We sell bedroom furniture through stores and by post, and customers keep asking for a padded double bed that arrives flat and needs no box spring.
Please design an upholstered platform bed frame for them.

1. Volume: 5,000 beds a year.
2. Mattress: queen, 1,525 x 2,030 mm, 200 to 300 mm thick. It drops between the sides with at most 25 mm of play across, and at least 60 mm of its edge is held on all four sides.
3. No gap between neighbouring supports under the mattress is wider than 120 mm.
4. The bed carries 220 kg spread evenly, mattress included, and also a 1,250 N knee anywhere on the deck or its edge.
5. People sit up against the headboard. It leans back 5 to 15 degrees, takes a 350 N rearward push at its top, and can be raised at least 40 mm for thicker mattresses.
6. The footboard takes a 900 N sitter.
7. Overall size: at most 1,900 mm wide, 2,700 mm long and 1,100 mm high, at any headboard setting.
8. Total mass: at most 75 kg. No packed part is longer than 2,250 mm.
9. Two people assemble it at home with hand tools, without drilling or gluing. It survives being taken apart and rebuilt five times.
10. The headboard's front and the frame's outward faces are padded and wipe clean. The showroom wants a bright accent at both ends of the bed.
11. Price: middle of the market. Cost matters, but a frame that creaks or sags comes back to us.
12. Our shop is a usual upholstered-furniture maker's: cutting and sewing, foam work, panel and solid-wood machining, veneer pressing, lacquering and packing. Outside firms supply metal fabrication and finishing, plastic mouldings, springs, castings, glass and standard hardware.

## Design

**What the loads ask for**

Three cases size the frame. A 1,250 N knee, shared by the mattress among three slats, puts about 417 N on each. The same knee can land beside a rail or over the middle. A 350 N push at the headboard's top, up to 1,000 mm above the floor, tries to tear the posts off the rails. The spread load, 220 kg or 2,160 N, adds to these.

**Holding up a queen mattress without a box spring**

Slats can cross the whole opening or rest on a beam in the middle. Across 1,510 mm between ledge centres, a 53 x 13 mm beech slat would see 417 x 1,510 / 4 = 157,000 N·mm. Over its 1,493 mm³ that is 105 N/mm², and beech bears about 80. An 18 mm slat would hold, but sag about 97 mm at a stiffness of 12,000 N/mm². With a centre beam the span is 755 mm and the stress 53 N/mm², so I take the beam.

Twelve slats at 155.5 mm pitch leave 102.5 mm gaps. Eleven over the same length would leave 118 mm, with almost nothing for error. Ten slats sit in polypropylene end caps that let them flex. The two middle ones are fixed at both ledges and the beam, and tie the rails together.

At the deck's head and foot ends one slat may take nearly all of the knee. A 13 mm slat would see up to 158 N/mm² there, and break. So the outermost slat at each end is 22 mm thick, which gives 236,000 / 4,275 = 55 N/mm². Its ends are cut down to 13 mm and fit the same caps. At that step, 20 mm from the ledge's middle, the whole knee gives 25,000 / 1,493 = 17 N/mm². The end slats stand 9 mm higher than the others, which leaves 70 mm of footboard above them.

The beam is 40 x 20 x 2 mm steel tube, laid flat. Its worst section is a slat-bolt hole in the 622 mm middle span. The whole knee there gives 1,250 x 233 x 389 / 622 = 182,000 N·mm, or 168 N/mm² over about 1,080 mm³. The spread load adds about 30, against a yield of 235. Two legs stand along its length: without one of them, the span grows to 1,304 mm and the knee alone gives at least 296 N/mm². A third, under the head end, keeps that load off the cross bar.

Each ledge is 30 mm square laminated beech on four bolts. With the whole knee in the longest span, 592 mm, the stress at a peg hole is 185,000 / 3,550 = 52 N/mm², against about 80.

At the head, the cross bar lies below the slat tops and stops nothing. The headboard's lower front edge is about 260 mm above them, and higher when raised. A 250 mm mattress could slide under it, and a 300 mm one would be caught by less than 60 mm. So two plywood stops, 480 x 125 x 12 mm, are bolted to the cross bar's front, one on each side of the beam. Together they hold 960 mm of the mattress's width, and their bolts lie below it.

**Deep rails that stay light**

A solid pine core of 60 x 267 x 2,036 mm weighs about 16 kg, so two would take over 40% of the mass allowed. I build the rail hollow: a 12 mm plywood inner panel, pine battens and studs, and a 3 mm plywood skin. The panel does the work. A knee at mid-length gives it 1,250 x 1,972 / 4 = 616,000 N·mm, only about 4 N/mm².

**Joining the posts to the rails**

A rail with its post attached would be about 2,260 mm long and 950 mm high. That breaks the packing limit, so they part where the rail butts on the post. A steel link plate across the joint takes the pull, and a hardwood splice bar 227 mm lower locates the joint. If one side takes the whole push, the link carries 350 x (1,000 - 76) / 227 = 1,425 N. On the 10 x 9.5 mm of tee-nut barrel in the plywood that is 15 N/mm².

The post is an 18 mm plywood core and a 9 mm cheek on pine blocks, with a bent veneer edging. It curves into an 11-degree lean.

For height, a slot would rely on friction alone. I bore five holes at 50 mm pitch and use four at a time, so the bolts themselves stop the board.

**Curved, padded ends that can be sat on**

The footboard bulges 142 mm from its back. Solid foam of that depth would squash under a sitter. Instead, six plywood ribs carry a 6 mm bent skin under 12 mm slab foam. The 12 mm plywood back spans between the feet: 900 x 1,612 / 4 = 363,000 N·mm gives about 5 N/mm². The headboard is built the same way, but its back is only a strip at each end, where the bolts go.

The accent is two bands of bright yellow faux leather on each board, over 10 mm slab foam in recesses between the pads. Aluminium bands would shine too, but they would be bare metal, sunk about 11 mm below the pads, where the brief asks for padding. The bands' edges are notched at the bends, turned down the foam's sides and glued. Their ends hook over the back and under the base, and are stapled there.

The covers are PU-coated faux leather, sewn, drawn over the foam, glued and stapled. On the two boards, a backing cloth hides the raw edge.

**Threads that survive a house move**

Wood screws wear their holes each time they are driven, so the main joints use M8 bolts in steel threads. In wood these are four-prong tee nuts, pressed in from the far side so that tightening seats them. There are 70 frame bolts in three lengths, all with one 5 mm socket.

The angle brackets have round holes and set the bed's width. Only the cross bar's and beam's brackets have slots, for drilling error.

**Making 5,000 a year**

- Ribs, post cores, cheeks and mattress stops are routed from plywood. Battens, studs, ledges and base mouldings are sawn from strip and drilled in jigs, which asks for one section along the length.
- The boards' skins and the posts' edgings are laminated over forms, so they curve one way only.
- Foam is cut from slab, with no moulds.
- Brackets are blanked from 3 mm strip, bent and zinc-plated. They need one thickness, and reliefs where a tab is bent out of a wider plate.
- Tubes are sawn and powder-coated, the legs and beam after welding. Cross bar and beam are drilled first.
- Feet (30,000 a year) and slat caps (100,000) justify injection moulds. Both need draft, and the cap a side core for its pocket.
- Bolts, nuts, washers, screws, cup washers, staples and leg plugs are bought.

**Order of assembly**

The factory presses in the tee nuts, builds and upholsters the cores, and fits bands and backings. At home, the feet are screwed on and the headboard is bolted between the posts, then the cross bar with its mattress stops. Rails, ledges, splice bars and link plates follow, then the footboard. The beam with its legs goes in next. The two fixed slats are fastened, and the ten capped slats pressed into the ledges.

**Check against the brief**

- *Mattress play across:* met, 15 mm of the 25 allowed. At the link plates the bolt heads narrow the opening to about 1,527 mm, which leaves only 2 mm of play there.
- *Mattress held on four sides:* met, for the 60 mm asked. Rails and footboard stand at least 79 mm above the slats, and 70 mm above the thicker end slats. The stops at the head stand 80 mm and 71 mm above them, and leave about 10 mm of play lengthwise.
- *Gaps between supports:* met between slats, 102.5 mm against 120. Beyond the outermost slats about 145 mm is open, to the footboard and to the cross bar, or 133 mm to the mattress stops. That is too wide, so the pitch must grow to 162 mm, which leaves at most 109 mm everywhere.
- *Spread load and knee:* to be tested. The sums above leave margin where three slats share the knee, and where an end slat takes all of it: 55 N/mm² against about 80. On a bare deck the knee is missed: one inner slat would see up to 158 N/mm² and break. The ten inner slats must be thickened like the end slats, unless the buyer, still to be asked, rules out a knee without a mattress. Even then the sharing must be measured, as two slats alone would see 79 N/mm².
- *Headboard:* lean met, 11 degrees within 5 to 15. Height met, 50 mm along the lean, for 40 asked. Push to be tested.
- *Footboard sitter:* to be tested.
- *Size:* met, 1,692 x 2,400 mm, and 952 mm high or about 1,000 mm with the headboard raised; the limits are 1,900, 2,700 and 1,100 mm.
- *Mass:* met, 65.9 kg against 75.
- *Longest part:* met, the beam at 2,041 mm against 2,250. The cartons are still to be designed.
- *Home assembly:* met, with a 5 mm key, a 13 mm spanner and a screwdriver for four screws.
- *Five rebuilds:* to be tested. The cap pegs' crush ribs and those four wood screws will wear first; if they work loose, the bed needs spare caps, and threaded inserts for the screws.
- *Padding and accent:* met on the rails, posts and pads, and on the bright bands, which lie about 1 mm below the pads. All are PU-coated and wipe clean. The headboard's rear is unpadded cloth, as is usual toward a wall; the brief asks for padding on its front.
- *Price:* not costed; parts and labour must be priced before release. Freedom from creaks and lasting sag isn't shown either, and needs a repeated-load test.

Two more weak spots stay open. The tubes have no sleeves at their bolts, so a hard-tightened bolt may dish the wall: sleeves must go in, unless a trial shows that the 5 mm key can't do it. The capped slats lie 1.6 mm above the beam until they sag on to it, and may tap there; felt must fill that gap.

design.py (build123d, millimetres) builds the pieces and their assembly, and ends with product, the parts list, where each made piece names the folder of its shop programs. Its other words: bodies: what moves as one, the first standing still; joins: how the copies of a body hold; order: each copy with the way it comes from, and how far; carries: the load of its use; yearly: how many are made in a year; spec: the ratings, loads, sizes and flows of such a product. Part 1 of 2:

FILE: design.py
"""Upholstered platform bed frame, queen size: padded headboard, posts, rails and footboard round a deck of twelve slats."""
from math import cos, radians, sin
from types import SimpleNamespace

from build123d import *


# The opening
SIDE_X = 770  # inner faces of rails and posts
END_Y = 1020  # the rails' ends
FOOT_H = 55
DECK_Z = 221  # top of the ledges and the beam

# Upholstery and what lies under it
COVER, BACKING = 1, 0.5  # faux leather, a PU-coated fabric; nonwoven cloth
SEAM = 6  # sewn panels lap by this allowance; where a seam lies on wood, its two layers are drawn pressed into one
TURN_IN, BACKING_LAP = 25, 12
BATTEN = 22
STAPLE_CROWN, STAPLE_LEG, STAPLE_T, STAPLE_W, STAPLE_EDGE = 12.8, 10, 0.65, 0.95, 6  # type 80
STAPLE_PITCH = 300  # the staples stand 50 apart, and every sixth is drawn

# Fastenings: M8 bolts and 3.5 wood screws
BOLT_D, BOLT_HOLE, SLOT_L = 8, 9, 13
BOLT_HEAD, BOLT_HEAD_H, BOLT_KEY = 19, 3.3, 5
SHORT, MEDIUM, LONG = 20, 35, 50
NUT_AF, NUT_H = 13, 6.8  # ISO 4032
WELD_NUT_AF, WELD_NUT_H, COLLAR_D, COLLAR_H, COLLAR_HOLE = 14, 6.5, 10.4, 0.9, 10.5  # DIN 929
WASHER_D, WASHER_BORE, WASHER_T = 16, 8.4, 1.6  # ISO 7089
TEE_NUT_FLANGE, TEE_NUT_T, TEE_NUT_H, TEE_NUT_HOLE, TEE_NUT_SEAT = 22, 1.5, 11, 10, 23
PRONGS, PRONG_L, PRONG_W = 4, 7, 4.5  # they keep a tee nut from turning or backing out under the cover
SCREW_D, SCREW_HEAD, SCREW_HOLE, SCREW_PILOT = 3.5, 7, 4, 2.5
CORE_SCREW_L, SLAT_SCREW_L, PILOT_DEPTH, SHORT_PILOT = 40, 30, 30, 18
CUP_D, CUP_H = 19, 2.5

# Steel brackets
SHEET, BEND_R, RELIEF, RELIEF_R, CORNER_R = 3, 2, 4, 1.5, 3
ANGLE_L, ANGLE_LEG, ANGLE_HOLE, ANGLE_PITCH = 80, 40, 26, 50
LINK_L, LINK_W, LINK_Z = 80, 42, 303
LINK_PITCH = 54
# A slotted plate along y, from x0 to x1, and a tab that is bent up from x = 0
TAB_W = 40
BAR_BRACKET = SimpleNamespace(length=104, x0=-2, x1=26, slot_x=12, pitch=80, reach=52, hole=25, tab_r=16, corner=8)
BEAM_BRACKET = SimpleNamespace(length=102, x0=-11, x1=27, slot_x=8, pitch=76, reach=50, hole=34, tab_r=5, corner=6)
BAR_BOLT_Y = END_Y + LINK_PITCH / 2
BAR_Y = BAR_BOLT_Y - BAR_BRACKET.slot_x - BEND_R  # the cross bar's front

# Slat deck; it is centred on the beam, so that beam and ledges fit either way round
SLATS, SLAT_PITCH, DECK_Y = 12, 155.5, (BAR_Y - END_Y) / 2
SLAT_L, FIXED_SLAT_L, SLAT_W, SLAT_T, SLAT_R = 1533, 1536, 53, 13, 1.5
END_SLAT_T, END_SLAT_CUT = 22, 31.5  # an end slat may bear a whole knee; its ends are cut down to fit the caps
SLAT_YS = [DECK_Y + (k - (SLATS - 1) / 2) * SLAT_PITCH for k in range(SLATS)]
FIXED_YS = SLAT_YS[SLATS // 2 - 1:SLATS // 2 + 1]
CAPPED_YS = [y for y in SLAT_YS if y not in FIXED_YS]
CAP_L, CAP_BULGE, CAP_WALL, CAP_PLAY, CAP_DRAFT, POCKET_DRAFT, CAP_R = 28, 3, 1.6, 0.6, 1, 0.6, 0.4
CAP_ROOM = 0.8  # over the slat, whose end tilts as it bends
PEG_D, PEG_GRIP, PEG_DRAFT, PEG_TIP, PEG_BORE, PEG_L, PEG_PITCH = 8.1, 10, 0.1, 6.8, 4.4, 14, 30
PEG_RIBS, PEG_RIB_R, PEG_OVER_RIBS = 4, 0.4, 8.7  # crush ribs that bite into the ledge
PEG_HOLE, PEG_MOUTH, PEG_DEPTH = 8, 9, 15
LEDGE, LEDGE_L = 30, 1890
LEDGE_X, LEDGE_Z = SIDE_X - LEDGE / 2, DECK_Z - LEDGE / 2
LEDGE_BOLTS = [side * y for y in (1.5 * SLAT_PITCH, 825) for side in (-1, 1)]  # the inner ones pass midway between a cap's pegs
LEDGE_PEGS = [y - DECK_Y + side * PEG_PITCH / 2 for y in CAPPED_YS for side in (-1, 1)]
LEDGE_SCREWS = [y - DECK_Y for y in FIXED_YS]

# Splice bar
SPLICE_L, SPLICE_W, SPLICE_H, SPLICE_Y = 200, 32, 28, 1030
SPLICE_Z = 76
SPLICE_BOLTS = [-79, -37, 37, 79]

# Cross bar, centre beam and legs
TUBE_W, TUBE_H, TUBE_R, TUBE_GAP = 40, 20, 3, 6
TUBE_WALL, LEG_WALL = 2, 1.5  # bar and beam bear hand-tight bolts with no sleeves
BEAM_Z = DECK_Z - TUBE_H / 2
BAR_L = 2 * (SIDE_X - TUBE_GAP)
BAR_HOLES = [side * x for x in (SIDE_X - BAR_BRACKET.hole, BEAM_BRACKET.pitch / 2) for side in (1, -1)]
STOP_L, STOP_T, STOP_H, STOP_R, STOP_X, STOP_PITCH = 480, 12, 125, 4, 350, 360  # mattress stops, clear of the beam and the link plates
STOP_HOLES = [side * STOP_X + way * STOP_PITCH / 2 for side in (1, -1) for way in (1, -1)]
BEAM_FROM, BEAM_TO = TUBE_GAP - END_Y, BAR_Y - TUBE_GAP
LEG_SPREAD = 622
LEG_YS = [BAR_Y - BEAM_BRACKET.hole, DECK_Y + LEG_SPREAD / 2, DECK_Y - LEG_SPREAD / 2]
BEAM_END_Y = BEAM_BRACKET.hole - END_Y
BEAM_HOLES = [*LEG_YS, *FIXED_YS, BEAM_END_Y]
LEG, LEG_PLATE = 40, 56
LEG_PLATE_T = 4  # it bears a kick at the leg's foot
SEAT_L, SEAT_W = 76, TUBE_W - 2 * TUBE_R  # the middle legs' seats are as thick as the bracket over the head leg, so all legs are alike
SEAT_Z = DECK_Z - TUBE_H - SHEET
PLUG_H, PLUG_DEPTH, PLUG_SKIN, PLUG_RIBS, PLUG_RIB_T, PLUG_RIB_H = 5, 13, 1.6, 4, 0.9, 1.2
PLUG_GRIP = 0.08  # the plug's ribs are drawn as squeezed by the tube
LEG_L = SEAT_Z - LEG_PLATE_T - PLUG_H

# Round foot
FOOT_D, FOOT_R, FOOT_X, FOOT_DRAFT = 60, 5, 806, 1
FOOT_WALL, FOOT_WELL, FOOT_SEAT, FOOT_RIBS, RIB_ROOT, RIB_TIP, RIB_R = 2.5, 21, 10, 6, 2, 1, 0.8
RAIL_FOOT_Y, POST_FOOT_Y, BOARD_FOOT_Y = 978, 1088, -1080
FOOT_BOSS, FOOT_OPENING = BOLT_HEAD, 21  # the boss is solid under the bolt's head, and passes through the cover

# Side rail
RAIL_T, RAIL_H, RAIL_R = 72, 275, 10
PANEL_T, PANEL_TOP_BEVEL, PANEL_END_ANGLE, RAIL_SKIN, RAIL_FOAM, TOP_FOAM = 12, 4, 35, 3, 10, 6
CORE_L, CORE_H = 2 * (END_Y - 2 * COVER), RAIL_H - 2 * COVER - TOP_FOAM
CORE_Z, COVER_END_W = FOOT_H + COVER, RAIL_T - COVER
BATTEN_W, BATTEN_H = RAIL_T - 2 * COVER - PANEL_T - RAIL_SKIN - RAIL_FOAM, 15
BATTEN_X = SIDE_X + COVER + PANEL_T
BATTEN_ZS = [CORE_Z + BATTEN_H / 2, CORE_Z + CORE_H - BATTEN_H / 2]
REBATE_W, REBATE_H = 2, 7  # in the battens, for the tee nuts' flanges
STUD_YS, STUD_T, STUD_H = [-505, 0, 505], 20, CORE_H - 2 * BATTEN_H
RAIL_END_T = 12  # the ends butt hard on post and footboard
STUD_Z, STUD_SCREWS = CORE_Z + CORE_H / 2, [-80, 80]
RAIL_SCREWS = [(y, STUD_Z + z) for y in STUD_YS for z in STUD_SCREWS]

# Post
POST_W, POST_T, POST_R = 132, 76, 17
POST_KNEE_Z, POST_KNEE_R, POST_UPPER, LEAN = 335, 1100, 348, 11
POST_CORE_T, POST_CORE_R, CHEEK_T, EDGING_T, EDGING_W, POST_FOAM, FOAM_JOINT = 18, 12, 9, 3, 50, 4, 40
POST_KNEE = Pos(0, END_Y + POST_W / 2 + POST_KNEE_R * (1 - cos(radians(LEAN))), POST_KNEE_Z + POST_KNEE_R * sin(radians(LEAN)))
POST_TOP = POST_KNEE * Rot(-LEAN, 0, 0) * Pos(0, 0, POST_UPPER)  # centre of the round top
POST_WOOD = COVER + POST_FOAM  # from the cover's outside to the wood
BLOCK_X, CHEEK_X = COVER + POST_CORE_T, POST_T - POST_WOOD - CHEEK_T
BLOCK_L, BLOCK_SCREWS = POST_W - 2 * (POST_WOOD + EDGING_T), [-42, 42]
BLOCKS = [Pos(0, POST_W / 2, z) for z in (CORE_Z + BATTEN / 2, POST_KNEE_Z - BATTEN / 2)]
BLOCKS += [Pos(0, -END_Y) * POST_TOP * Pos(0, 0, z) for z in (BATTEN / 2 - POST_UPPER, -BATTEN / 2)]

# Headboard and footboard, each from the lower edge of its back. The front is a flat top, then arcs: radius, angle, straight after it
BAND_X0, BAND_X1, BAND_T, BAND_FOAM, BAND_PLAY = 414, 540, COVER, 10, 1.5
BAND_X, BAND_W = (BAND_X0 + BAND_X1) / 2, BAND_X1 - BAND_X0 - 2 * BAND_PLAY
BAND_TAB, BAND_LIP, BAND_STAPLE_PITCH = 18, 30, 80
PAD = 12
BACK_T, BACK_W, SKIN, RIB_T, RIB_XS, RIB_SCREW_END = 12, 70, 6, 12, [160, 477], 40
TOP_RAIL_H, TOP_RAIL_R, WINDOW_X = 45, 6, 710
BASE_Z = COVER + BATTEN
HEAD_H, HEAD_R, HEAD_TOP, HEAD_SETBACK = 470, 60, 18, 2
HEAD_BACK_Z = HEAD_H - COVER - PAD - TOP_RAIL_H
HEAD_BOLT_ZS = [(BASE_Z + HEAD_BACK_Z) / 2 + (k - 1.5) * ANGLE_PITCH for k in range(5)]  # the top one is for the raised setting
CORNER_ZS = [70, 70 + ANGLE_PITCH]  # under the ledge, so that a driver reaches the bolts
ANGLE_X = SIDE_X - ANGLE_HOLE
HEAD = SimpleNamespace(
    place=POST_TOP * Pos(0, HEAD_SETBACK + HEAD_R + HEAD_TOP - POST_W / 2, POST_W / 2 - HEAD_SETBACK - HEAD_H),
    half=SIDE_X, end_foam=0, height=HEAD_H, top=HEAD_TOP, front=[(HEAD_R, 90, HEAD_H)], edge=14,
    back_w=BACK_W, window_z=HEAD_BACK_Z, base_screw_y=-36, feet=[],
    bolts=[(side * ANGLE_X, z) for side in (1, -1) for z in HEAD_BOLT_ZS[:-1]])
FOOT = SimpleNamespace(
    place=Pos(0, -END_Y, FOOT_H),
    half=SIDE_X + RAIL_T, end_foam=RAIL_FOAM, height=272, top=14, front=[(105, 60, PAD), (230, 60, PAD)], edge=RAIL_R,
    back_w=None, window_z=120, base_screw_y=BOARD_FOOT_Y + END_Y, feet=[(side * FOOT_X, BOARD_FOOT_Y + END_Y) for side in (1, -1)],
    bolts=[(side * x, z) for side in (1, -1) for x, z in [(ANGLE_X, CORNER_ZS[0]), (ANGLE_X, CORNER_ZS[1]), (BEAM_BRACKET.pitch / 2, BEAM_Z - FOOT_H)]])
for board in (HEAD, FOOT):
    board.core = 2 * (board.half - 2 * COVER - board.end_foam)
    board.back_w = board.back_w or board.core
    board.back_z = board.height - COVER - PAD - TOP_RAIL_H
    board.ribs = [side * x for x in [*RIB_XS, (board.core - RIB_T) / 2] for side in (1, -1)]
    board.back_screw_zs = [BASE_Z + RIB_SCREW_END, board.back_z - RIB_SCREW_END]
    board.back_screws = [(x, z) for x in board.ribs if abs(x) > board.core / 2 - board.back_w for z in board.back_screw_zs]
    board.top_screw_z = board.back_z + BATTEN / 2

# Bolt places (y, z) on the inner faces of rail and post
LEDGE_HOLES = [(DECK_Y + y, LEDGE_Z) for y in LEDGE_BOLTS]
SPLICE_HOLES = [(SPLICE_Y + y, SPLICE_Z) for y in SPLICE_BOLTS]
LINK_HOLES = [(END_Y + side * LINK_PITCH / 2, LINK_Z) for side in (-1, 1)]
CORNER_HOLES = [(ANGLE_HOLE - END_Y, FOOT_H + z) for z in CORNER_ZS]
BRACKET_HOLES = [(BAR_BOLT_Y, BEAM_Z + side * BAR_BRACKET.pitch / 2) for side in (-1, 1)]
HEIGHT_HOLES = [tuple((HEAD.place * Pos(0, ANGLE_HOLE, z)).position)[1:] for z in HEAD_BOLT_ZS]
RAIL_HOLES = LEDGE_HOLES + CORNER_HOLES + SPLICE_HOLES[:2] + LINK_HOLES[:1]
POST_HOLES = [(y - END_Y, z) for y, z in SPLICE_HOLES[2:] + BRACKET_HOLES + LINK_HOLES[1:] + HEIGHT_HOLES]
POST_SCREWS = [tuple((block * Pos(0, y)).position)[1:] for block in BLOCKS for y in BLOCK_SCREWS]

UP = (Align.CENTER, Align.CENTER, Align.MIN)
DOWN = (Align.CENTER, Align.CENTER, Align.MAX)
OUT = (Align.MIN, Align.CENTER, Align.MIN)
SIDE = (Align.MIN, Align.CENTER, Align.CENTER)
FORWARD = (Align.CENTER, Align.MAX, Align.MIN)


def inward(x, holes):
    """Places on the face at x, looking toward the middle of the bed."""
    return [Plane((x, y, z), z_dir=(-1, 0, 0)).location for y, z in holes]


def rearward(y, holes):
    """Places on the face at y, looking toward the head end."""
    return [Plane((x, y, z), z_dir=(0, 1, 0)).location for x, z in holes]


def downward(z, holes):
    """Places on the face at z, looking at the floor."""
    return [Pos(x, y, z) * OVER for x, y in holes]


def left(part):
    return part.mirror(Plane.YZ)


OVER = Rot(180, 0, 0)
RAIL_SEATS = [p * OVER for p in inward(COVER + PANEL_T, RAIL_HOLES)]
POST_SEATS = [p * OVER for p in inward(BLOCK_X, POST_HOLES)]
BATTEN_HOLES = [Pos(FOOT_X - BATTEN_X, side * RAIL_FOOT_Y, BATTEN_H / 2) for side in (1, -1)]  # at both ends, so that all four battens are alike
STUD_PILOTS = inward(0, [(0, z) for z in STUD_SCREWS])
BLOCK_PILOTS = inward(BLOCK_X, [(y, 0) for y in BLOCK_SCREWS])
BLOCK_FOOT_HOLE = Pos(FOOT_X - SIDE_X, POST_FOOT_Y - END_Y - POST_W / 2, BATTEN / 2)
BAR_FRONT, STOP_FRONT = ([p * OVER for p in rearward(-TUBE_H / 2, [(x, 0) for x in xs])] for xs in (BAR_HOLES, STOP_HOLES))
BEAM_TOP = [Pos(0, y, TUBE_H / 2) for y in BEAM_HOLES]


# Side rail, from the floor under the middle of its inner face: a plywood panel, a pine frame, a skin, slab foam and a sewn cover
def rail_body(inset):
    """The shape of the end panels, which lie under the cover."""
    with BuildPart() as body:
        with Locations((inset, 0, FOOT_H + inset)):
            Box(COVER_END_W - 2 * inset, 2 * (END_Y - inset), RAIL_H - COVER - 2 * inset, align=OUT)
        fillet(body.edges() - body.edges().filter_by(Axis.X).group_by(Axis.Z)[0], RAIL_R - inset)
    return body.part


def rail_layer(outer, inner):
    """The rail's section between two insets, between the rounded ends."""
    with BuildPart() as layer:
        with BuildSketch(Plane.XZ):
            with Locations((RAIL_T / 2, FOOT_H + RAIL_H / 2)):
                RectangleRounded(RAIL_T - 2 * outer, RAIL_H - 2 * outer, RAIL_R - outer)
                if inner:
                    offset(amount=outer - inner, mode=Mode.SUBTRACT)
        extrude(amount=END_Y - RAIL_R, both=True)
    return layer.part


def make_right_rail_panel():
    """Its edges are bevelled to lie in the cover's roundings."""
    with BuildPart() as panel:
        with Locations((COVER, 0, CORE_Z)):
            Box(PANEL_T, CORE_L, CORE_H, align=OUT)
        for end, bevel in ((0, RAIL_R - COVER), (-1, PANEL_TOP_BEVEL)):
            chamfer(panel.faces().sort_by(Axis.X)[0].edges().sort_by(Axis.Z)[end], bevel)
        with BuildSketch():
            with Locations((COVER + PANEL_T, 0)):
                Trapezoid(CORE_L, PANEL_T + COVER, 90 - PANEL_END_ANGLE, rotation=90, align=(Align.CENTER, Align.MIN))
        extrude(amount=FOOT_H + RAIL_H, mode=Mode.INTERSECT)
        with Locations(RAIL_SEATS):
            Hole(TEE_NUT_HOLE / 2)
        with Locations(inward(COVER, RAIL_SCREWS)):
            CounterSinkHole(SCREW_HOLE / 2, SCREW_HEAD / 2, counter_sink_angle=90)
    return panel.part


def make_left_rail_panel():
    return left(make_right_rail_panel())


def make_rail_batten():
    with BuildPart() as batten:
        Box(BATTEN_W, CORE_L, BATTEN_H, align=SIDE)
        with Locations((0, 0, BATTEN_H / 2 - REBATE_H)):
            Box(REBATE_W, CORE_L, REBATE_H, align=OUT, mode=Mode.SUBTRACT)
        with Locations(BATTEN_HOLES):
            Hole(TEE_NUT_HOLE / 2)
    return batten.part


def make_rail_stud():
    with BuildPart() as stud:
        Box(BATTEN_W, STUD_T, STUD_H, align=SIDE)
        with Locations(STUD_PILOTS):
            Hole(SCREW_PILOT / 2, PILOT_DEPTH)
    return stud.part


def make_rail_end():
    with BuildPart() as end:
        Box(BATTEN_W, RAIL_END_T, STUD_H, align=SIDE)
    return end.part


def make_rail_skin():
    with BuildPart() as skin:
        Box(RAIL_SKIN, CORE_L, CORE_H, align=OUT)
    return skin.part


def make_rail_foam():
    with BuildPart() as foam:
        add(rail_layer(COVER, None))
        split(bisect_by=Plane.XY.offset(CORE_Z + CORE_H), keep=Keep.BOTTOM)
        split(bisect_by=Plane.YZ.offset(RAIL_T - COVER - RAIL_FOAM))
    return foam.part


def make_rail_top_foam():
    with BuildPart() as foam:
        add(rail_layer(COVER, None))
        split(bisect_by=Plane.XY.offset(CORE_Z + CORE_H))
    return foam.part


def make_right_rail_cover():
    """One flat panel, wrapped over the rail and turned in under it."""
    with BuildPart() as cover:
        add(rail_layer(0, COVER))
        with Locations((RAIL_T / 2, 0, FOOT_H)):
            Box(RAIL_T - 2 * TURN_IN, 2 * END_Y, 4 * COVER, mode=Mode.SUBTRACT)
        with Locations(inward(0, RAIL_HOLES)):
            Hole(BOLT_HOLE / 2, COVER)
    return cover.part


def make_left_rail_cover():
    return left(make_right_rail_cover())


def make_rail_cover_end():
    with BuildPart() as end:
        add(rail_body(0))
        add(rail_body(COVER), mode=Mode.SUBTRACT)
        split(bisect_by=Plane.XZ.offset(RAIL_R + SEAM - END_Y), keep=Keep.BOTTOM)
    return end.part


# Post, from the floor under the front of its inner face: a plywood core and cheek on pine blocks, an edging, slab foam and a sewn cover
def post_outline(inset, base=CORE_Z, corner=0):
    with BuildSketch() as outline:
        with BuildLine():
            lower = Line((POST_W / 2, 0), (POST_W / 2, POST_KNEE_Z))
            knee = JernArc(lower @ 1, lower % 1, POST_KNEE_R, -LEAN)
            PolarLine(knee @ 1, POST_UPPER, 90 - LEAN)
            offset(amount=POST_W / 2 - inset)
        make_face()
        split(bisect_by=Plane.XZ.offset(-base), keep=Keep.BOTTOM)
        if corner:
            fillet(outline.vertices().group_by(Axis.Y)[0], corner)
    return outline.sketch


def post_plate(x, thickness, outline, hollow=None):
    with BuildPart() as plate:
        with BuildSketch(Plane.YZ.offset(x)):
            add(outline)
            if hollow:
                add(hollow, mode=Mode.SUBTRACT)
        extrude(amount=thickness, dir=(1, 0, 0))
    return plate.part


def post_body(inset):
    """The shape of the side panels, whose rims lie under the border."""
    with BuildPart() as body:
        add(post_plate(inset, POST_T - 2 * inset, post_outline(COVER + inset, FOOT_H + inset)))
        fillet([e for e in body.edges().filter_by(Plane.YZ) if e.center().Z > CORE_Z + 1], POST_R - inset)
    return body.part


def post_blank(base=CORE_Z):
    return post_plate(COVER, POST_CORE_T, post_outline(POST_WOOD, base))


def make_right_post_core():
    """The tee nuts' flanges are let in flush, under the blocks."""
    with BuildPart() as core:
        add(post_blank())
        fillet(core.faces().sort_by(Axis.X)[0].edges().sort_by(Axis.Z)[1:], POST_CORE_R)
        with Locations(POST_SEATS):
            CounterBoreHole(TEE_NUT_HOLE / 2, TEE_NUT_SEAT / 2, TEE_NUT_T)
        with Locations(inward(COVER, POST_SCREWS)):
            CounterSinkHole(SCREW_HOLE / 2, SCREW_HEAD / 2, counter_sink_angle=90)
    return core.part


def make_post_block():
    with BuildPart() as block:
        with Locations(((BLOCK_X + CHEEK_X) / 2, 0)):
            Box(CHEEK_X - BLOCK_X, BLOCK_L, BATTEN)
        with Locations(BLOCK_PILOTS):
            Hole(SCREW_PILOT / 2, PILOT_DEPTH)
        with Locations(BLOCK_FOOT_HOLE):
            Hole(TEE_NUT_HOLE / 2)
    return block.part

def post_foam_band():
    """The foam round the post's edge, in two lengths that meet behind the top."""
    band = post_plate(POST_R, POST_T - 2 * POST_R, post_outline(COVER), post_outline(POST_WOOD, 0))
    joint = Plane(Pos(0, -END_Y) * POST_TOP).offset(-FOAM_JOINT)
    rear = split(band, joint, Keep.BOTTOM).solids().sort_by(Axis.Y)[-1]
    return band - rear, rear


def post_side(x, keep):
    """A side panel of the cover, which takes in the rounded edge."""
    with BuildPart() as side:
        add(post_body(0))
        add(post_body(COVER), mode=Mode.SUBTRACT)
        split(bisect_by=Plane.YZ.offset(x), keep=keep)
    return side.part


def make_right_post_lining():
    with BuildPart() as lining:
        add(post_side(POST_R + SEAM, Keep.BOTTOM))
        with Locations(inward(0, POST_HOLES)):
            Hole(BOLT_HOLE / 2)
    return lining.part

def make_post_border():
    """The strip between the side panels, turned in under the post."""
    with BuildPart() as border:
        add(post_plate(POST_R, POST_T - 2 * POST_R, post_outline(0, FOOT_H, 2 * COVER), post_outline(COVER, CORE_Z, COVER)))
        with Locations((POST_T / 2, POST_W / 2, FOOT_H)):
            Box(POST_T, POST_W - 2 * TURN_IN, 4 * COVER, mode=Mode.SUBTRACT)
    return border.part


def make_post_cheek(): return post_plate(CHEEK_X, CHEEK_T, post_outline(POST_WOOD + EDGING_T))
def make_post_edging(): return post_plate(BLOCK_X, EDGING_W, post_outline(POST_WOOD), post_outline(POST_WOOD + EDGING_T, 0))
def make_post_foam(): return post_plate(POST_T - POST_WOOD, POST_FOAM, post_outline(POST_R + COVER))
def make_post_front_foam(): return post_foam_band()[0]
def make_post_rear_foam(): return post_foam_band()[1]
def make_right_post_cover(): return post_side(POST_T - POST_R - SEAM, Keep.TOP)
def make_left_post_core(): return left(make_right_post_core())
def make_left_post_cover(): return left(make_right_post_cover())
def make_left_post_lining(): return left(make_right_post_lining())


# Headboard and footboard: a pine base and top rail, plywood ribs, back and bent skin, under three pads of slab foam and a sewn cover
def board_section(board, inset, sunk=0, rounded=False):
    """The section across the board, inset all round, with its top and front sunk further."""
    depth = inset + sunk
    with BuildSketch() as section:
        with BuildLine():
            top = line = Line((0, board.height - depth), (-board.top, board.height - depth))
            for radius, angle, straight in board.front:
                arc = JernArc(line @ 1, line % 1, radius - depth, angle)
                line = PolarLine(arc @ 1, straight, direction=arc % 1)
            Polyline(line @ 1, (0, (line @ 1).Y), top @ 0)
        make_face()
        with Locations((-inset, inset)):
            Rectangle(board.height, board.height, align=(Align.MAX, Align.MIN), mode=Mode.INTERSECT)
        if rounded:
            rows = section.vertices().group_by(Axis.Y)
            fillet([rows[-1].sort_by(Axis.X)[-1], rows[0].sort_by(Axis.X)[0]], board.edge - inset)
    return section.sketch


def across(section, length):
    with BuildPart() as bar:
        with BuildSketch(Plane.YZ):
            add(section)
        extrude(amount=length / 2, both=True)
    return bar.part


def pad(board, x0, x1, inset):
    with BuildPart() as body:
        with Locations(((x0 + x1) / 2, 0)):
            add(across(board_section(board, inset), x1 - x0 - 2 * inset))
        rows = body.edges().filter_by(Axis.X).group_by(Axis.Z)
        edges = [rows[-1].sort_by(Axis.Y)[-1], rows[0].sort_by(Axis.Y)[0]]
        for edge in body.edges().filter_by(Plane.YZ):
            x, y, z = edge.center()
            if min(-y, z) > 2 * COVER or board.end_foam and x > SIDE_X:  # the front, and all round a free end
                edges.append(edge)
        fillet(edges, board.edge - inset)
    return body.part


def board_body(board, inset):
    outer = pad(board, BAND_X1, board.half, inset)
    with BuildPart() as body:
        add(across(board_section(board, inset, PAD, True), BAND_X1 + board.half))
        add([pad(board, -BAND_X0, BAND_X0, inset), outer, left(outer)])
    return body.part


def board_front(board, inset, sunk=PAD):
    """The front's edges, from the flat top down to the rounding at the bottom."""
    edges = board_section(board, inset, sunk, True).edges()
    return sorted((e for e in edges if e.center().X < -board.edge and e.center().Y > inset + 0.1), key=lambda e: -e.center().Y)


def bent_sheet(line, thickness, width, outward=False):
    """A sheet that follows the line, on its inner or its outer side."""
    with BuildSketch() as section:
        with BuildLine():
            add(Wire(line))
            offset(amount=thickness, side=Side.RIGHT if outward else Side.LEFT)
        make_face()
    return across(section.sketch, width)


def board_skin(board):
    return bent_sheet(board_front(board, COVER)[:-1], SKIN, board.core)


def base_room(board):
    with BuildSketch() as room:
        Rectangle(board.height, BASE_Z, align=(Align.MAX, Align.MIN))
    return room.sketch


def top_rail_room(board):
    with BuildSketch() as room:
        with Locations((-COVER, board.back_z)):
            Rectangle(BATTEN, 2 * TOP_RAIL_H, align=(Align.MAX, Align.MIN))
        fillet(room.vertices().group_by(Axis.X)[0], TOP_RAIL_R)
    return room.sketch


def board_moulding(board, room):
    """The part of the core that lies in this room, with a rebate for the skin's edge."""
    with BuildPart() as moulding:
        add(across(board_section(board, COVER, PAD, True) & room, board.core))
        add(board_skin(board), mode=Mode.SUBTRACT)
    return moulding.part


def lip_end(board):
    """Where the band ends under the board."""
    return board_front(board, 0)[-1].vertices().sort_by(Axis.Y)[0].X + BAND_LIP


def band_staples(board):
    """Two at each end of a band: in the top rail's back, and under the base."""
    xs = [x + side * BAND_STAPLE_PITCH / 2 for x in (BAND_X, -BAND_X) for side in (1, -1)]
    z, y = board.height - PAD - board.edge - BAND_TAB + STAPLE_EDGE, lip_end(board) - STAPLE_EDGE
    return [Plane((x, BAND_T, z), (1, 0, 0), (0, 1, 0)).location for x in xs] + downward(-BAND_T, [(x, y) for x in xs])


def top_screws(board):
    return rearward(-COVER, [(x, board.top_screw_z) for x in board.ribs])


def base_screws(board):
    return downward(COVER, [(x, board.base_screw_y) for x in board.ribs])


def rib_pilots(board):
    back = rearward(-COVER - BACK_T, [(0, z) for z in board.back_screw_zs])
    return back + rearward(-COVER - BATTEN, [(0, board.top_screw_z)]) + downward(BASE_Z, [(0, board.base_screw_y)])


def base_blank(board): return board_moulding(board, base_room(board))
def top_rail_blank(board): return board_moulding(board, top_rail_room(board))


def board_base(board):
    with BuildPart() as base:
        add(base_blank(board))
        with Locations(base_screws(board)):
            CounterSinkHole(SCREW_HOLE / 2, SCREW_HEAD / 2, counter_sink_angle=90)
        for foot in board.feet:
            with Locations(foot):
                Hole(TEE_NUT_HOLE / 2)
    return base.part


def board_top_rail(board):
    with BuildPart() as rail:
        add(top_rail_blank(board))
        with Locations(top_screws(board)):
            CounterSinkHole(SCREW_HOLE / 2, SCREW_HEAD / 2, counter_sink_angle=90)
    return rail.part


def board_back(board):
    """It stands between base and top rail: right across the footboard, and at each end of the headboard."""
    with BuildPart() as back:
        with Locations((board.core / 2, -COVER, BASE_Z)):
            Box(board.back_w, BACK_T, board.back_z - BASE_Z, align=(Align.MAX, Align.MAX, Align.MIN))
        with Locations(rearward(-COVER, board.bolts)):
            Hole(TEE_NUT_HOLE / 2)
        with Locations(rearward(-COVER, board.back_screws)):
            CounterSinkHole(SCREW_HOLE / 2, SCREW_HEAD / 2, counter_sink_angle=90)
    return back.part


def rib_blank(board):
    with BuildSketch() as outline:
        add(board_section(board, COVER, PAD + SKIN))
        with Locations((-COVER - BACK_T, BASE_Z)):
            Rectangle(board.height, board.height, align=(Align.MAX, Align.MIN), mode=Mode.INTERSECT)
        add(top_rail_room(board), mode=Mode.SUBTRACT)
    return across(outline.sketch, RIB_T)


def board_rib(board):
    with BuildPart() as rib:
        add(rib_blank(board))
        with Locations(rib_pilots(board)):
            Hole(SCREW_PILOT / 2, PILOT_DEPTH)
    return rib.part


def board_foam(board, width):
    """Slab foam is drawn square-edged, up to where the cover pulls it round"""
    return bent_sheet(board_front(board, COVER, 0)[:-1], PAD, width - 2 * board.edge)


def board_cover(board):
    """One panel, stretched over the pads, turned in on the back and lapped on to the end panels."""
    with BuildPart() as cover:
        add(board_body(board, 0))
        add([board_body(board, COVER), across(board_section(board, board.edge + SEAM), 4 * board.half)], mode=Mode.SUBTRACT)
        with Locations((0, COVER, BASE_Z)):
            Box(2 * WINDOW_X, 4 * COVER, board.window_z - BASE_Z, align=FORWARD, mode=Mode.SUBTRACT)
        with Locations(rearward(0, board.bolts)):
            Hole(BOLT_HOLE / 2, COVER)
        for foot in board.feet:
            with Locations(foot):
                Hole(FOOT_OPENING / 2, COVER)
    return cover.part


def board_end(board, thickness):
    return across(board_section(board, board.edge), thickness)


def board_backing(board):
    """It goes on last, over the cover's raw edge."""
    with BuildPart() as backing:
        with Locations((0, BACKING, BASE_Z - BACKING_LAP)):
            Box(2 * (WINDOW_X + BACKING_LAP), BACKING, board.window_z - BASE_Z + 2 * BACKING_LAP, align=FORWARD)
    return backing.part


def band_front(board):
    """The outside of the foam under a band."""
    return board_front(board, 0, PAD - BAND_FOAM)


def board_band_foam(board):
    return bent_sheet(band_front(board)[:-1], BAND_FOAM, BAND_W - 2 * BAND_T)


def board_band(board):
    """It covers the foam's front and sides, hooks over the top and runs under the base, and is stapled to the frame at both ends."""
    front, top = band_front(board), board.height - PAD + BAND_FOAM - board.edge
    tab = Edge.make_line((0, top - BAND_FOAM - BAND_TAB), (0, top))
    hook = Edge.make_tangent_arc(tab @ 1, tab % 1, (-board.edge, top + board.edge))
    lip = Edge.make_line((front[-1].vertices().sort_by(Axis.Y)[0].X, 0), (lip_end(board), 0))
    with BuildPart() as band:
        add(bent_sheet([tab, hook, *front, lip], BAND_T, BAND_W, True))
        with Locations(((BAND_W - BAND_T) / 2, 0), ((BAND_T - BAND_W) / 2, 0)):
            add(bent_sheet(front[:-1], BAND_FOAM, BAND_T))
    return band.part


def make_headboard_back(): return board_back(HEAD)
def make_headboard_base(): return board_base(HEAD)
def make_headboard_top_rail(): return board_top_rail(HEAD)
def make_headboard_rib(): return board_rib(HEAD)
def make_headboard_skin(): return board_skin(HEAD)
def make_headboard_centre_foam(): return board_foam(HEAD, 2 * BAND_X0)
def make_headboard_side_foam(): return board_foam(HEAD, HEAD.half - BAND_X1)
def make_headboard_cover(): return board_cover(HEAD)
def make_headboard_cover_end(): return board_end(HEAD, COVER)
def make_headboard_backing(): return board_backing(HEAD)
def make_headboard_band(): return board_band(HEAD)
def make_headboard_band_foam(): return board_band_foam(HEAD)
def make_footboard_back(): return board_back(FOOT)
def make_footboard_base(): return board_base(FOOT)
def make_footboard_top_rail(): return board_top_rail(FOOT)
def make_footboard_rib(): return board_rib(FOOT)
def make_footboard_skin(): return board_skin(FOOT)
def make_footboard_centre_foam(): return board_foam(FOOT, 2 * BAND_X0)
def make_footboard_side_foam(): return board_foam(FOOT, FOOT.half - BAND_X1)
def make_footboard_end_foam(): return board_end(FOOT, FOOT.end_foam)
def make_footboard_cover(): return board_cover(FOOT)
def make_footboard_cover_end(): return board_end(FOOT, COVER)
def make_footboard_backing(): return board_backing(FOOT)
def make_footboard_band(): return board_band(FOOT)
def make_footboard_band_foam(): return board_band_foam(FOOT)


# Bare wood; ledges and slats are laminated, with all the grain lengthwise
def make_ledge():
    with BuildPart() as ledge:
        Box(LEDGE, LEDGE_L, LEDGE)
        with Locations(inward(0, [(y, 0) for y in LEDGE_BOLTS])):
            Hole(BOLT_HOLE / 2)
        with Locations([(0, y, LEDGE / 2) for y in LEDGE_PEGS]):
            CounterSinkHole(PEG_HOLE / 2, PEG_MOUTH / 2, PEG_DEPTH, counter_sink_angle=90)
        with Locations([(0, y, LEDGE / 2) for y in LEDGE_SCREWS]):
            Hole(SCREW_PILOT / 2, SHORT_PILOT)
    return ledge.part


def make_splice_bar():
    with BuildPart() as bar:
        Box(SPLICE_W, SPLICE_L, SPLICE_H)
        with Locations(inward(0, [(y, 0) for y in SPLICE_BOLTS])):
            Hole(BOLT_HOLE / 2)
    return bar.part


def make_slat(length=SLAT_L, thickness=SLAT_T):
    with BuildPart() as slat:
        Box(length, SLAT_W, thickness, align=UP)
        fillet(slat.edges().filter_by(Axis.X), SLAT_R)
    return slat.part


def make_end_slat():
    """Its ends are cut down from above, to fit the same caps as the other slats."""
    with BuildPart() as slat:
        add(make_slat(thickness=END_SLAT_T))
        with Locations([(side * SLAT_L / 2, 0, SLAT_T) for side in (1, -1)]):
            Box(2 * END_SLAT_CUT, 2 * SLAT_W, END_SLAT_T, align=UP, mode=Mode.SUBTRACT)
    return slat.part


def make_mattress_stop():
    """It stands on the cross bar's front, with its bolts below the mattress."""
    with BuildPart() as stop:
        with Locations((0, 0, -TUBE_W / 2)):
            Box(STOP_L, STOP_T, STOP_H, align=FORWARD)
        fillet(stop.faces().sort_by(Axis.Z)[-1].edges(), STOP_R)
        with Locations(rearward(0, [(side * STOP_PITCH / 2, 0) for side in (1, -1)])):
            Hole(BOLT_HOLE / 2)
    return stop.part


def make_fixed_slat():
    with BuildPart() as slat:
        add(make_slat(FIXED_SLAT_L))
        Hole(BOLT_HOLE / 2)
        with GridLocations(2 * LEDGE_X, 0, 2, 1):
            Hole(SCREW_HOLE / 2)
    return slat.part


# Steel tube
def tube(plane, width, height, wall, length):
    with BuildPart() as part:
        with BuildSketch(plane):
            RectangleRounded(width, height, TUBE_R)
            offset(amount=-wall, mode=Mode.SUBTRACT)
        extrude(amount=length)
    return part.part


def make_cross_bar():
    with BuildPart() as bar:
        add(tube(Plane.YZ.offset(-BAR_L / 2), TUBE_H, TUBE_W, TUBE_WALL, BAR_L))
        with Locations(BAR_FRONT + STOP_FRONT):
            Hole(BOLT_HOLE / 2)
    return bar.part


def make_centre_beam():
    with BuildPart() as beam:
        add(tube(Plane.XZ.offset(-BEAM_TO), TUBE_W, TUBE_H, TUBE_WALL, BEAM_TO - BEAM_FROM))
        with Locations(BEAM_TOP):
            Hole(BOLT_HOLE / 2)
    return beam.part


def make_leg_tube(): return tube(Plane.XY, LEG, LEG, LEG_WALL, LEG_L)


# Stampings
def make_leg_seat():
    with BuildPart() as seat:
        with BuildSketch():
            RectangleRounded(SEAT_W, SEAT_L, CORNER_R)
            Circle(BOLT_HOLE / 2, mode=Mode.SUBTRACT)
        extrude(amount=SHEET)
    return seat.part


def make_leg_plate():
    with BuildPart() as plate:
        with BuildSketch():
            RectangleRounded(LEG_PLATE, LEG_PLATE, CORNER_R)
            Circle(COLLAR_HOLE / 2, mode=Mode.SUBTRACT)
        extrude(amount=LEG_PLATE_T)
    return plate.part


def make_link_plate():
    with BuildPart() as plate:
        with BuildSketch():
            RectangleRounded(LINK_W, LINK_L, CORNER_R)
            with GridLocations(0, LINK_PITCH, 1, 2):
                Circle(BOLT_HOLE / 2, mode=Mode.SUBTRACT)
        extrude(amount=SHEET)
    return plate.part


def bent_angle(along_x, along_z, width, corner):
    """Two flanges from the y axis, along x and along z; the one along z has rounded corners."""
    with BuildPart() as angle:
        with BuildSketch(Plane.XZ):
            with BuildLine():
                FilletPolyline((along_x, 0), (0, 0), (0, along_z), radius=BEND_R + SHEET)
                offset(amount=SHEET, side=Side.RIGHT)
            make_face()
        extrude(amount=width / 2, both=True)
        fillet(angle.edges().filter_by(Axis.X).group_by(Axis.Z)[-1], corner)
    return angle.part


def make_angle_bracket():
    """Its holes are round: they set the bed's width, and the bolts bear on the steel."""
    with BuildPart() as bracket:
        add(bent_angle(ANGLE_LEG, ANGLE_LEG, ANGLE_L, CORNER_R))
        fillet(bracket.edges().filter_by(Axis.Z).group_by(Axis.X)[-1], CORNER_R)
        with Locations([(ANGLE_HOLE, side * ANGLE_PITCH / 2) for side in (1, -1)]):
            Hole(BOLT_HOLE / 2)
        with Locations(inward(0, [(side * ANGLE_PITCH / 2, ANGLE_HOLE) for side in (1, -1)])):
            Hole(BOLT_HOLE / 2)
    return bracket.part


def tab_bracket(size):
    with BuildPart() as bracket:
        with BuildSketch() as plate:
            with Locations((size.x0, 0)):
                RectangleRounded(size.x1 - size.x0, size.length, size.corner, align=(Align.MIN, Align.CENTER))
            Rectangle(-size.x0, TAB_W + 2 * RELIEF, align=(Align.MAX, Align.CENTER), mode=Mode.SUBTRACT)
            fillet(plate.vertices().group_by(Axis.X)[0].sort_by(Axis.Y)[1:3], RELIEF_R)
            with GridLocations(0, TAB_W + RELIEF, 1, 2):
                Circle(RELIEF / 2, mode=Mode.SUBTRACT)
            with Locations((size.slot_x, size.pitch / 2), (size.slot_x, -size.pitch / 2)):
                SlotOverall(SLOT_L, BOLT_HOLE, rotation=90, mode=Mode.SUBTRACT)
        extrude(amount=SHEET)
        with Locations((-BEND_R - SHEET, 0)):
            add(bent_angle(2 * (BEND_R + SHEET), size.reach, TAB_W, size.tab_r))
        with Locations(inward(0, [(0, size.hole)])):
            Hole(BOLT_HOLE / 2)
    return bracket.part


def make_cross_bar_bracket(): return tab_bracket(BAR_BRACKET)
def make_beam_bracket(): return tab_bracket(BEAM_BRACKET)


# Mouldings
def foot_room():
    """The hollow between the foot's wall, ribs and boss."""
    lean = FOOT_H * sin(radians(FOOT_DRAFT))
    rim, well, neck, shelf = FOOT_D / 2 - FOOT_WALL, FOOT_WELL / 2 + FOOT_WALL, FOOT_BOSS / 2, CORE_Z - FOOT_SEAT + FOOT_WALL
    with BuildPart() as room:
        with BuildSketch(Plane.XZ) as section:
            Polygon((well + lean, FOOT_WALL), (rim - lean, FOOT_WALL), (rim, FOOT_H), (neck, FOOT_H), (neck + 0.2, shelf), (well, shelf), align=None)
            fillet(section.vertices().group_by(Axis.Y)[0], FOOT_R - FOOT_WALL)
            fillet([v for v in section.vertices() if abs(v.Y - shelf) < 0.1], FOOT_WALL / 2)
        revolve(axis=Axis.Z)
        with BuildSketch([Plane.XZ.rotated((0, 0, k * 360 / FOOT_RIBS)) for k in range(FOOT_RIBS)]):
            Polygon((-RIB_ROOT / 2, 0), (RIB_ROOT / 2, 0), (RIB_TIP / 2, FOOT_H), (-RIB_TIP / 2, FOOT_H), align=None)
        extrude(amount=FOOT_D / 2, mode=Mode.SUBTRACT)
        fillet([e for face in room.faces().filter_by(GeomType.PLANE) if abs(face.normal_at().Z) < 0.5 for e in face.edges() if e.center().Z < FOOT_H - 1], RIB_R)
    return room.part


def make_foot():
    """A ribbed cup. Its boss reaches through the cover to the wood, and the bolt's head sits high up in its well."""
    lean = FOOT_H * sin(radians(FOOT_DRAFT))
    bore, neck, seat = BOLT_HOLE / 2, FOOT_BOSS / 2, CORE_Z - FOOT_SEAT
    with BuildPart() as foot:
        with BuildSketch(Plane.XZ) as section:
            Polygon((FOOT_WELL / 2 + lean, 0), (FOOT_D / 2 - lean, 0), (FOOT_D / 2, FOOT_H), (neck, FOOT_H), (neck, CORE_Z), (bore, CORE_Z),
                    (bore, seat), (FOOT_WELL / 2, seat), align=None)
            fillet(section.vertices().group_by(Axis.Y)[0], FOOT_R)
            fillet(section.vertices().sort_by_distance((FOOT_WELL / 2, seat))[0], RIB_R)
        revolve(axis=Axis.Z)
        add(foot_room(), mode=Mode.SUBTRACT)
    return foot.part

def cap_pocket(length):
    with BuildPart() as pocket:
        with BuildSketch(Plane.YZ.offset(CAP_L / 2 - CAP_WALL)):
            with Locations((0, CAP_WALL)):
                RectangleRounded(SLAT_W + 2 * CAP_PLAY, SLAT_T + CAP_ROOM, SLAT_R - 0.5, align=(Align.CENTER, Align.MIN))
        extrude(amount=-length, taper=-POCKET_DRAFT)
        fillet(pocket.faces().sort_by(Axis.X)[-1].edges(), CAP_R)
    return pocket.part


def make_slat_cap():
    """A pocket for the slat's end, open toward -x, on two hollow, ribbed pegs."""
    x, y = CAP_L / 2, SLAT_W / 2 + CAP_PLAY + CAP_WALL + CAP_R
    with BuildPart() as cap:
        with BuildSketch() as plan:
            with BuildLine():
                Polyline((-x, -y), (x, -y), (x, y), (-x, y))
                ThreePointArc((-x, y), (-x - CAP_BULGE, 0), (-x, -y))
            make_face()
            fillet(plan.vertices().group_by(Axis.X)[-1], CAP_WALL)
        extrude(amount=SLAT_T + CAP_ROOM + 2 * CAP_WALL + CAP_R / 2, taper=CAP_DRAFT)
        add(cap_pocket(2 * CAP_L), mode=Mode.SUBTRACT)
        with GridLocations(0, PEG_PITCH, 1, 2):
            Cone(PEG_D / 2 - PEG_DRAFT, PEG_D / 2, PEG_GRIP, align=DOWN)
            with Locations((0, 0, -PEG_GRIP)):
                Cone(PEG_TIP / 2, PEG_D / 2 - PEG_DRAFT, PEG_L - PEG_GRIP, align=DOWN)
            Cone(PEG_BORE / 2 + 0.2, PEG_BORE / 2, PEG_L, align=DOWN, mode=Mode.SUBTRACT)
        fillet([e for e in cap.edges() if e.is_closed and e.center().Z > -0.1], CAP_R)
        with GridLocations(0, PEG_PITCH, 1, 2), PolarLocations(PEG_OVER_RIBS / 2 - PEG_RIB_R, PEG_RIBS):
            Cone(PEG_RIB_R - PEG_DRAFT, PEG_RIB_R, PEG_GRIP - 1, align=DOWN)
            with Locations((0, 0, 1 - PEG_GRIP)):
                Cone(0.02, PEG_RIB_R - PEG_DRAFT, 0.9, align=DOWN)  # lead-in
    return cap.part

# Bought parts
def make_bolt(length):
    with BuildPart() as bolt:
        Cylinder(BOLT_HEAD / 2, BOLT_HEAD_H, align=UP)
        chamfer(bolt.edges().sort_by(Axis.Z)[-1], 1.5, 2.6)
        Cylinder(BOLT_D / 2, length, align=DOWN)
        chamfer(bolt.edges().sort_by(Axis.Z)[0], 0.75)
        with BuildSketch(Plane.XY.offset(BOLT_HEAD_H)):
            RegularPolygon(BOLT_KEY / 2, 6, major_radius=False)
        extrude(amount=-3.1, mode=Mode.SUBTRACT)
    return bolt.part


def make_nut(across_flats, height):
    with BuildPart() as nut:
        with BuildSketch():
            RegularPolygon(across_flats / 2, 6, major_radius=False)
            Circle(BOLT_D / 2, mode=Mode.SUBTRACT)
        extrude(amount=height)
    return nut.part


def make_weld_nut():
    with BuildPart() as nut:
        add(make_nut(WELD_NUT_AF, WELD_NUT_H))
        Cylinder(COLLAR_D / 2, COLLAR_H, align=DOWN)
        Hole(BOLT_D / 2)
    return nut.part


def make_washer():
    with BuildPart() as washer:
        Cylinder(WASHER_D / 2, WASHER_T, align=UP)
        Hole(WASHER_BORE / 2)
    return washer.part


def make_wood_screw(length):
    r = SCREW_D / 2
    with BuildPart() as screw:
        with BuildSketch(Plane.XZ):
            Polygon((0, 0), (0, -length), (0.15, -length), (r, 4.2 - length), (r, -r), (SCREW_HEAD / 2, 0), align=None)
        revolve(axis=Axis.Z)
        with PolarLocations(0, 2, angular_range=180):
            Box(SCREW_D, 0.8, 1.4, align=DOWN, mode=Mode.SUBTRACT)
    return screw.part


def make_staple():
    with BuildPart() as staple:
        with Locations((0, 0, STAPLE_T)):
            Box(STAPLE_CROWN, STAPLE_W, STAPLE_LEG, align=DOWN)
        Box(STAPLE_CROWN - 2 * STAPLE_T, STAPLE_W, STAPLE_LEG, align=DOWN, mode=Mode.SUBTRACT)
    return staple.part


def make_screw_cup():
    with BuildPart() as cup:
        Cylinder(CUP_D / 2, CUP_H, align=UP)
        chamfer(cup.edges().sort_by(Axis.Z)[-1], 1.5)
        with Locations((0, 0, CUP_H)):
            CounterSinkHole(SCREW_HOLE / 2, SCREW_HEAD / 2, counter_sink_angle=90)
    return cup.part


def make_tee_nut():
    """Its prongs are cut out of the flange and bent down; their points, which are sunk in the wood, are left out"""
    r = TEE_NUT_FLANGE / 2
    with BuildPart() as nut:
        with BuildSketch():
            Circle(r)
            with PolarLocations(0, PRONGS):
                Polygon((r - PRONG_W, 0), (r + TEE_NUT_T, 0), (r, PRONG_L), align=None, mode=Mode.SUBTRACT)
        extrude(amount=TEE_NUT_T)
        with Locations((0, 0, TEE_NUT_T)):
            Cylinder(TEE_NUT_HOLE / 2, TEE_NUT_H, align=DOWN)  # the 9.8 barrel is drawn filling its hole
        Hole(BOLT_D / 2)
    return nut.part


def make_leg_plug():
    bore = LEG - 2 * LEG_WALL + PLUG_GRIP
    shank = bore - 2 * PLUG_RIB_H
    with BuildPart() as plug:
        with BuildSketch():
            RectangleRounded(LEG, LEG, TUBE_R)
        extrude(amount=PLUG_H)
        fillet(plug.faces().sort_by(Axis.Z)[0].edges(), 2)
        with BuildSketch([Plane.XY.offset(PLUG_H + k * PLUG_DEPTH / (PLUG_RIBS + 1)) for k in range(1, PLUG_RIBS + 1)]):
            RectangleRounded(bore, bore, TUBE_R - LEG_WALL)
        extrude(amount=PLUG_RIB_T)
        with Locations((0, 0, PLUG_H)):
            Box(shank, shank, PLUG_DEPTH, align=UP)
            Box(shank - 2 * PLUG_SKIN, shank - 2 * PLUG_SKIN, PLUG_DEPTH, align=UP, mode=Mode.SUBTRACT)
    return plug.part


# Where the copies stand: on the right, and mirrored for the left
def mirrored(place):
    plane = Plane(place)
    return Plane(*[(-v.X, v.Y, v.Z) for v in (plane.origin, plane.x_dir, plane.z_dir)]).location


def both(places):
    return [*places, *map(mirrored, places)]


def on(board, places):
    return [board.place * place for place in places]


def angle_place(board, z):
    return board.place * Plane((SIDE_X, 0, z + ANGLE_PITCH / 2), (-1, 0, 0), (0, 1, 0)).location


def beam_bracket_place(y, way):
    return Plane((0, y, BEAM_Z - BEAM_BRACKET.slot_x), (0, 0, 1), (0, way, 0)).location


def pair(board, x):
    return on(board, [Pos(side * x, 0, 0) for side in (1, -1)])


def spread(half):
    """Where the drawn staples stand along an edge."""
    return [k * STAPLE_PITCH for k in range(-int(half // STAPLE_PITCH), int(half // STAPLE_PITCH) + 1)]


for board in (HEAD, FOOT):
    board.tee_nuts = on(board, [p * OVER for p in rearward(-COVER - BACK_T, board.bolts)])
    board.foot_nuts = on(board, [Pos(x, y, BASE_Z) for x, y in board.feet])
    board.core_screws = on(board, rearward(-COVER, board.back_screws) + top_screws(board) + base_screws(board))
    board.band_staples = on(board, band_staples(board))
    board.short_bolts = on(board, rearward(SHEET, board.bolts))
    rows = [(x, z) for x in spread(WINDOW_X) for z in (BASE_Z - STAPLE_EDGE, board.window_z + STAPLE_EDGE)]
    ends = [(side * (WINDOW_X + STAPLE_EDGE), (BASE_Z + board.window_z) / 2) for side in (1, -1)]
    board.staples = on(board, [Plane((x, BACKING, z), way, (0, 1, 0)).location for way, spots in (((1, 0, 0), rows), ((0, 0, 1), ends)) for x, z in spots])
RAIL, POST, FLUSH = Pos(SIDE_X, 0, 0), Pos(SIDE_X, END_Y, 0), Pos(0, 0, -TEE_NUT_T)
RAIL_NUTS, RAIL_FOOT_NUT = [RAIL * p for p in RAIL_SEATS], [Pos(FOOT_X, RAIL_FOOT_Y, CORE_Z + BATTEN_H)]
POST_NUTS, POST_FOOT_NUT = [POST * p * FLUSH for p in POST_SEATS], [POST * BLOCKS[0] * BLOCK_FOOT_HOLE]
RAIL_CORE_SCREWS, POST_CORE_SCREWS = inward(SIDE_X + COVER, RAIL_SCREWS), [POST * p for p in inward(COVER, POST_SCREWS)]
HEM = TURN_IN - STAPLE_EDGE
RAIL_STAPLES = [RAIL * p * Rot(0, 0, 60) for p in downward(FOOT_H, [(x, y) for x in (HEM, RAIL_T - HEM) for y in spread(END_Y)])]
POST_STAPLES = [POST * p for p in downward(FOOT_H, [(x, y) for x in (POST_R - 2, POST_T - HEM) for y in (HEM, POST_W - HEM)])]
POST_LEFT = Pos(-SIDE_X - POST_T, END_Y, 0)  # for the pieces that lie evenly across the post
FEET = both([Pos(FOOT_X, y, 0) for y in (POST_FOOT_Y, RAIL_FOOT_Y, BOARD_FOOT_Y)])
FOOT_BOLTS = [p * Pos(0, 0, CORE_Z - FOOT_SEAT) * OVER for p in FEET]
HEAD_ANGLES = both([angle_place(HEAD, z) for z in HEAD_BOLT_ZS[:-1:2]])
FOOT_ANGLES = both([angle_place(FOOT, CORNER_ZS[0])])
HEIGHT_BOLTS, BRACKET_BOLTS, LINK_BOLTS, CORNER_BOLTS = (both(inward(SIDE_X - SHEET, holes)) for holes in (HEIGHT_HOLES[:-1], BRACKET_HOLES, LINK_HOLES, CORNER_HOLES))
LEDGE_BOLT_PLACES = both(inward(SIDE_X - LEDGE, LEDGE_HOLES))
SPLICE_BOLT_PLACES = both(inward(SIDE_X - SPLICE_W, SPLICE_HOLES))
BAR_PLACE, BEAM_PLACE = Pos(0, BAR_Y + TUBE_H / 2, BEAM_Z), Pos(0, 0, BEAM_Z)
BAR_BOLTS = [BAR_PLACE * p * Pos(0, 0, SHEET) for p in BAR_FRONT]
STOP_BOLTS = [BAR_PLACE * p * Pos(0, 0, STOP_T) for p in STOP_FRONT]
BAR_WASHERS, STOP_WASHERS = (rearward(BAR_Y + TUBE_H, [(x, BEAM_Z) for x in xs]) for xs in (BAR_HOLES, STOP_HOLES))
SLAT_WASHERS = downward(DECK_Z - TUBE_H, [(0, y) for y in FIXED_YS])
BAR_NUTS, STOP_NUTS, SLAT_NUTS = ([p * Pos(0, 0, WASHER_T) for p in washers] for washers in (BAR_WASHERS, STOP_WASHERS, SLAT_WASHERS))
LEG_TOPS = [Pos(0, y, PLUG_H + LEG_L) for y in LEG_YS]
BEAM_BOLTS, BEAM_NUT = [Pos(0, y, DECK_Z) for y in (*LEG_YS, BEAM_END_Y)], downward(SEAT_Z, [(0, BEAM_END_Y)])
SLAT_BOLTS = [Pos(0, y, DECK_Z + SLAT_T) for y in FIXED_YS]
SCREW_CUPS = both([Pos(LEDGE_X, y, DECK_Z + SLAT_T) for y in FIXED_YS])
PLACES = {
    "Rail batten": [Rot(0, 0, turn) * Pos(BATTEN_X, 0, z) * way for turn in (0, 180) for z, way in zip(BATTEN_ZS, (Pos(), OVER))],
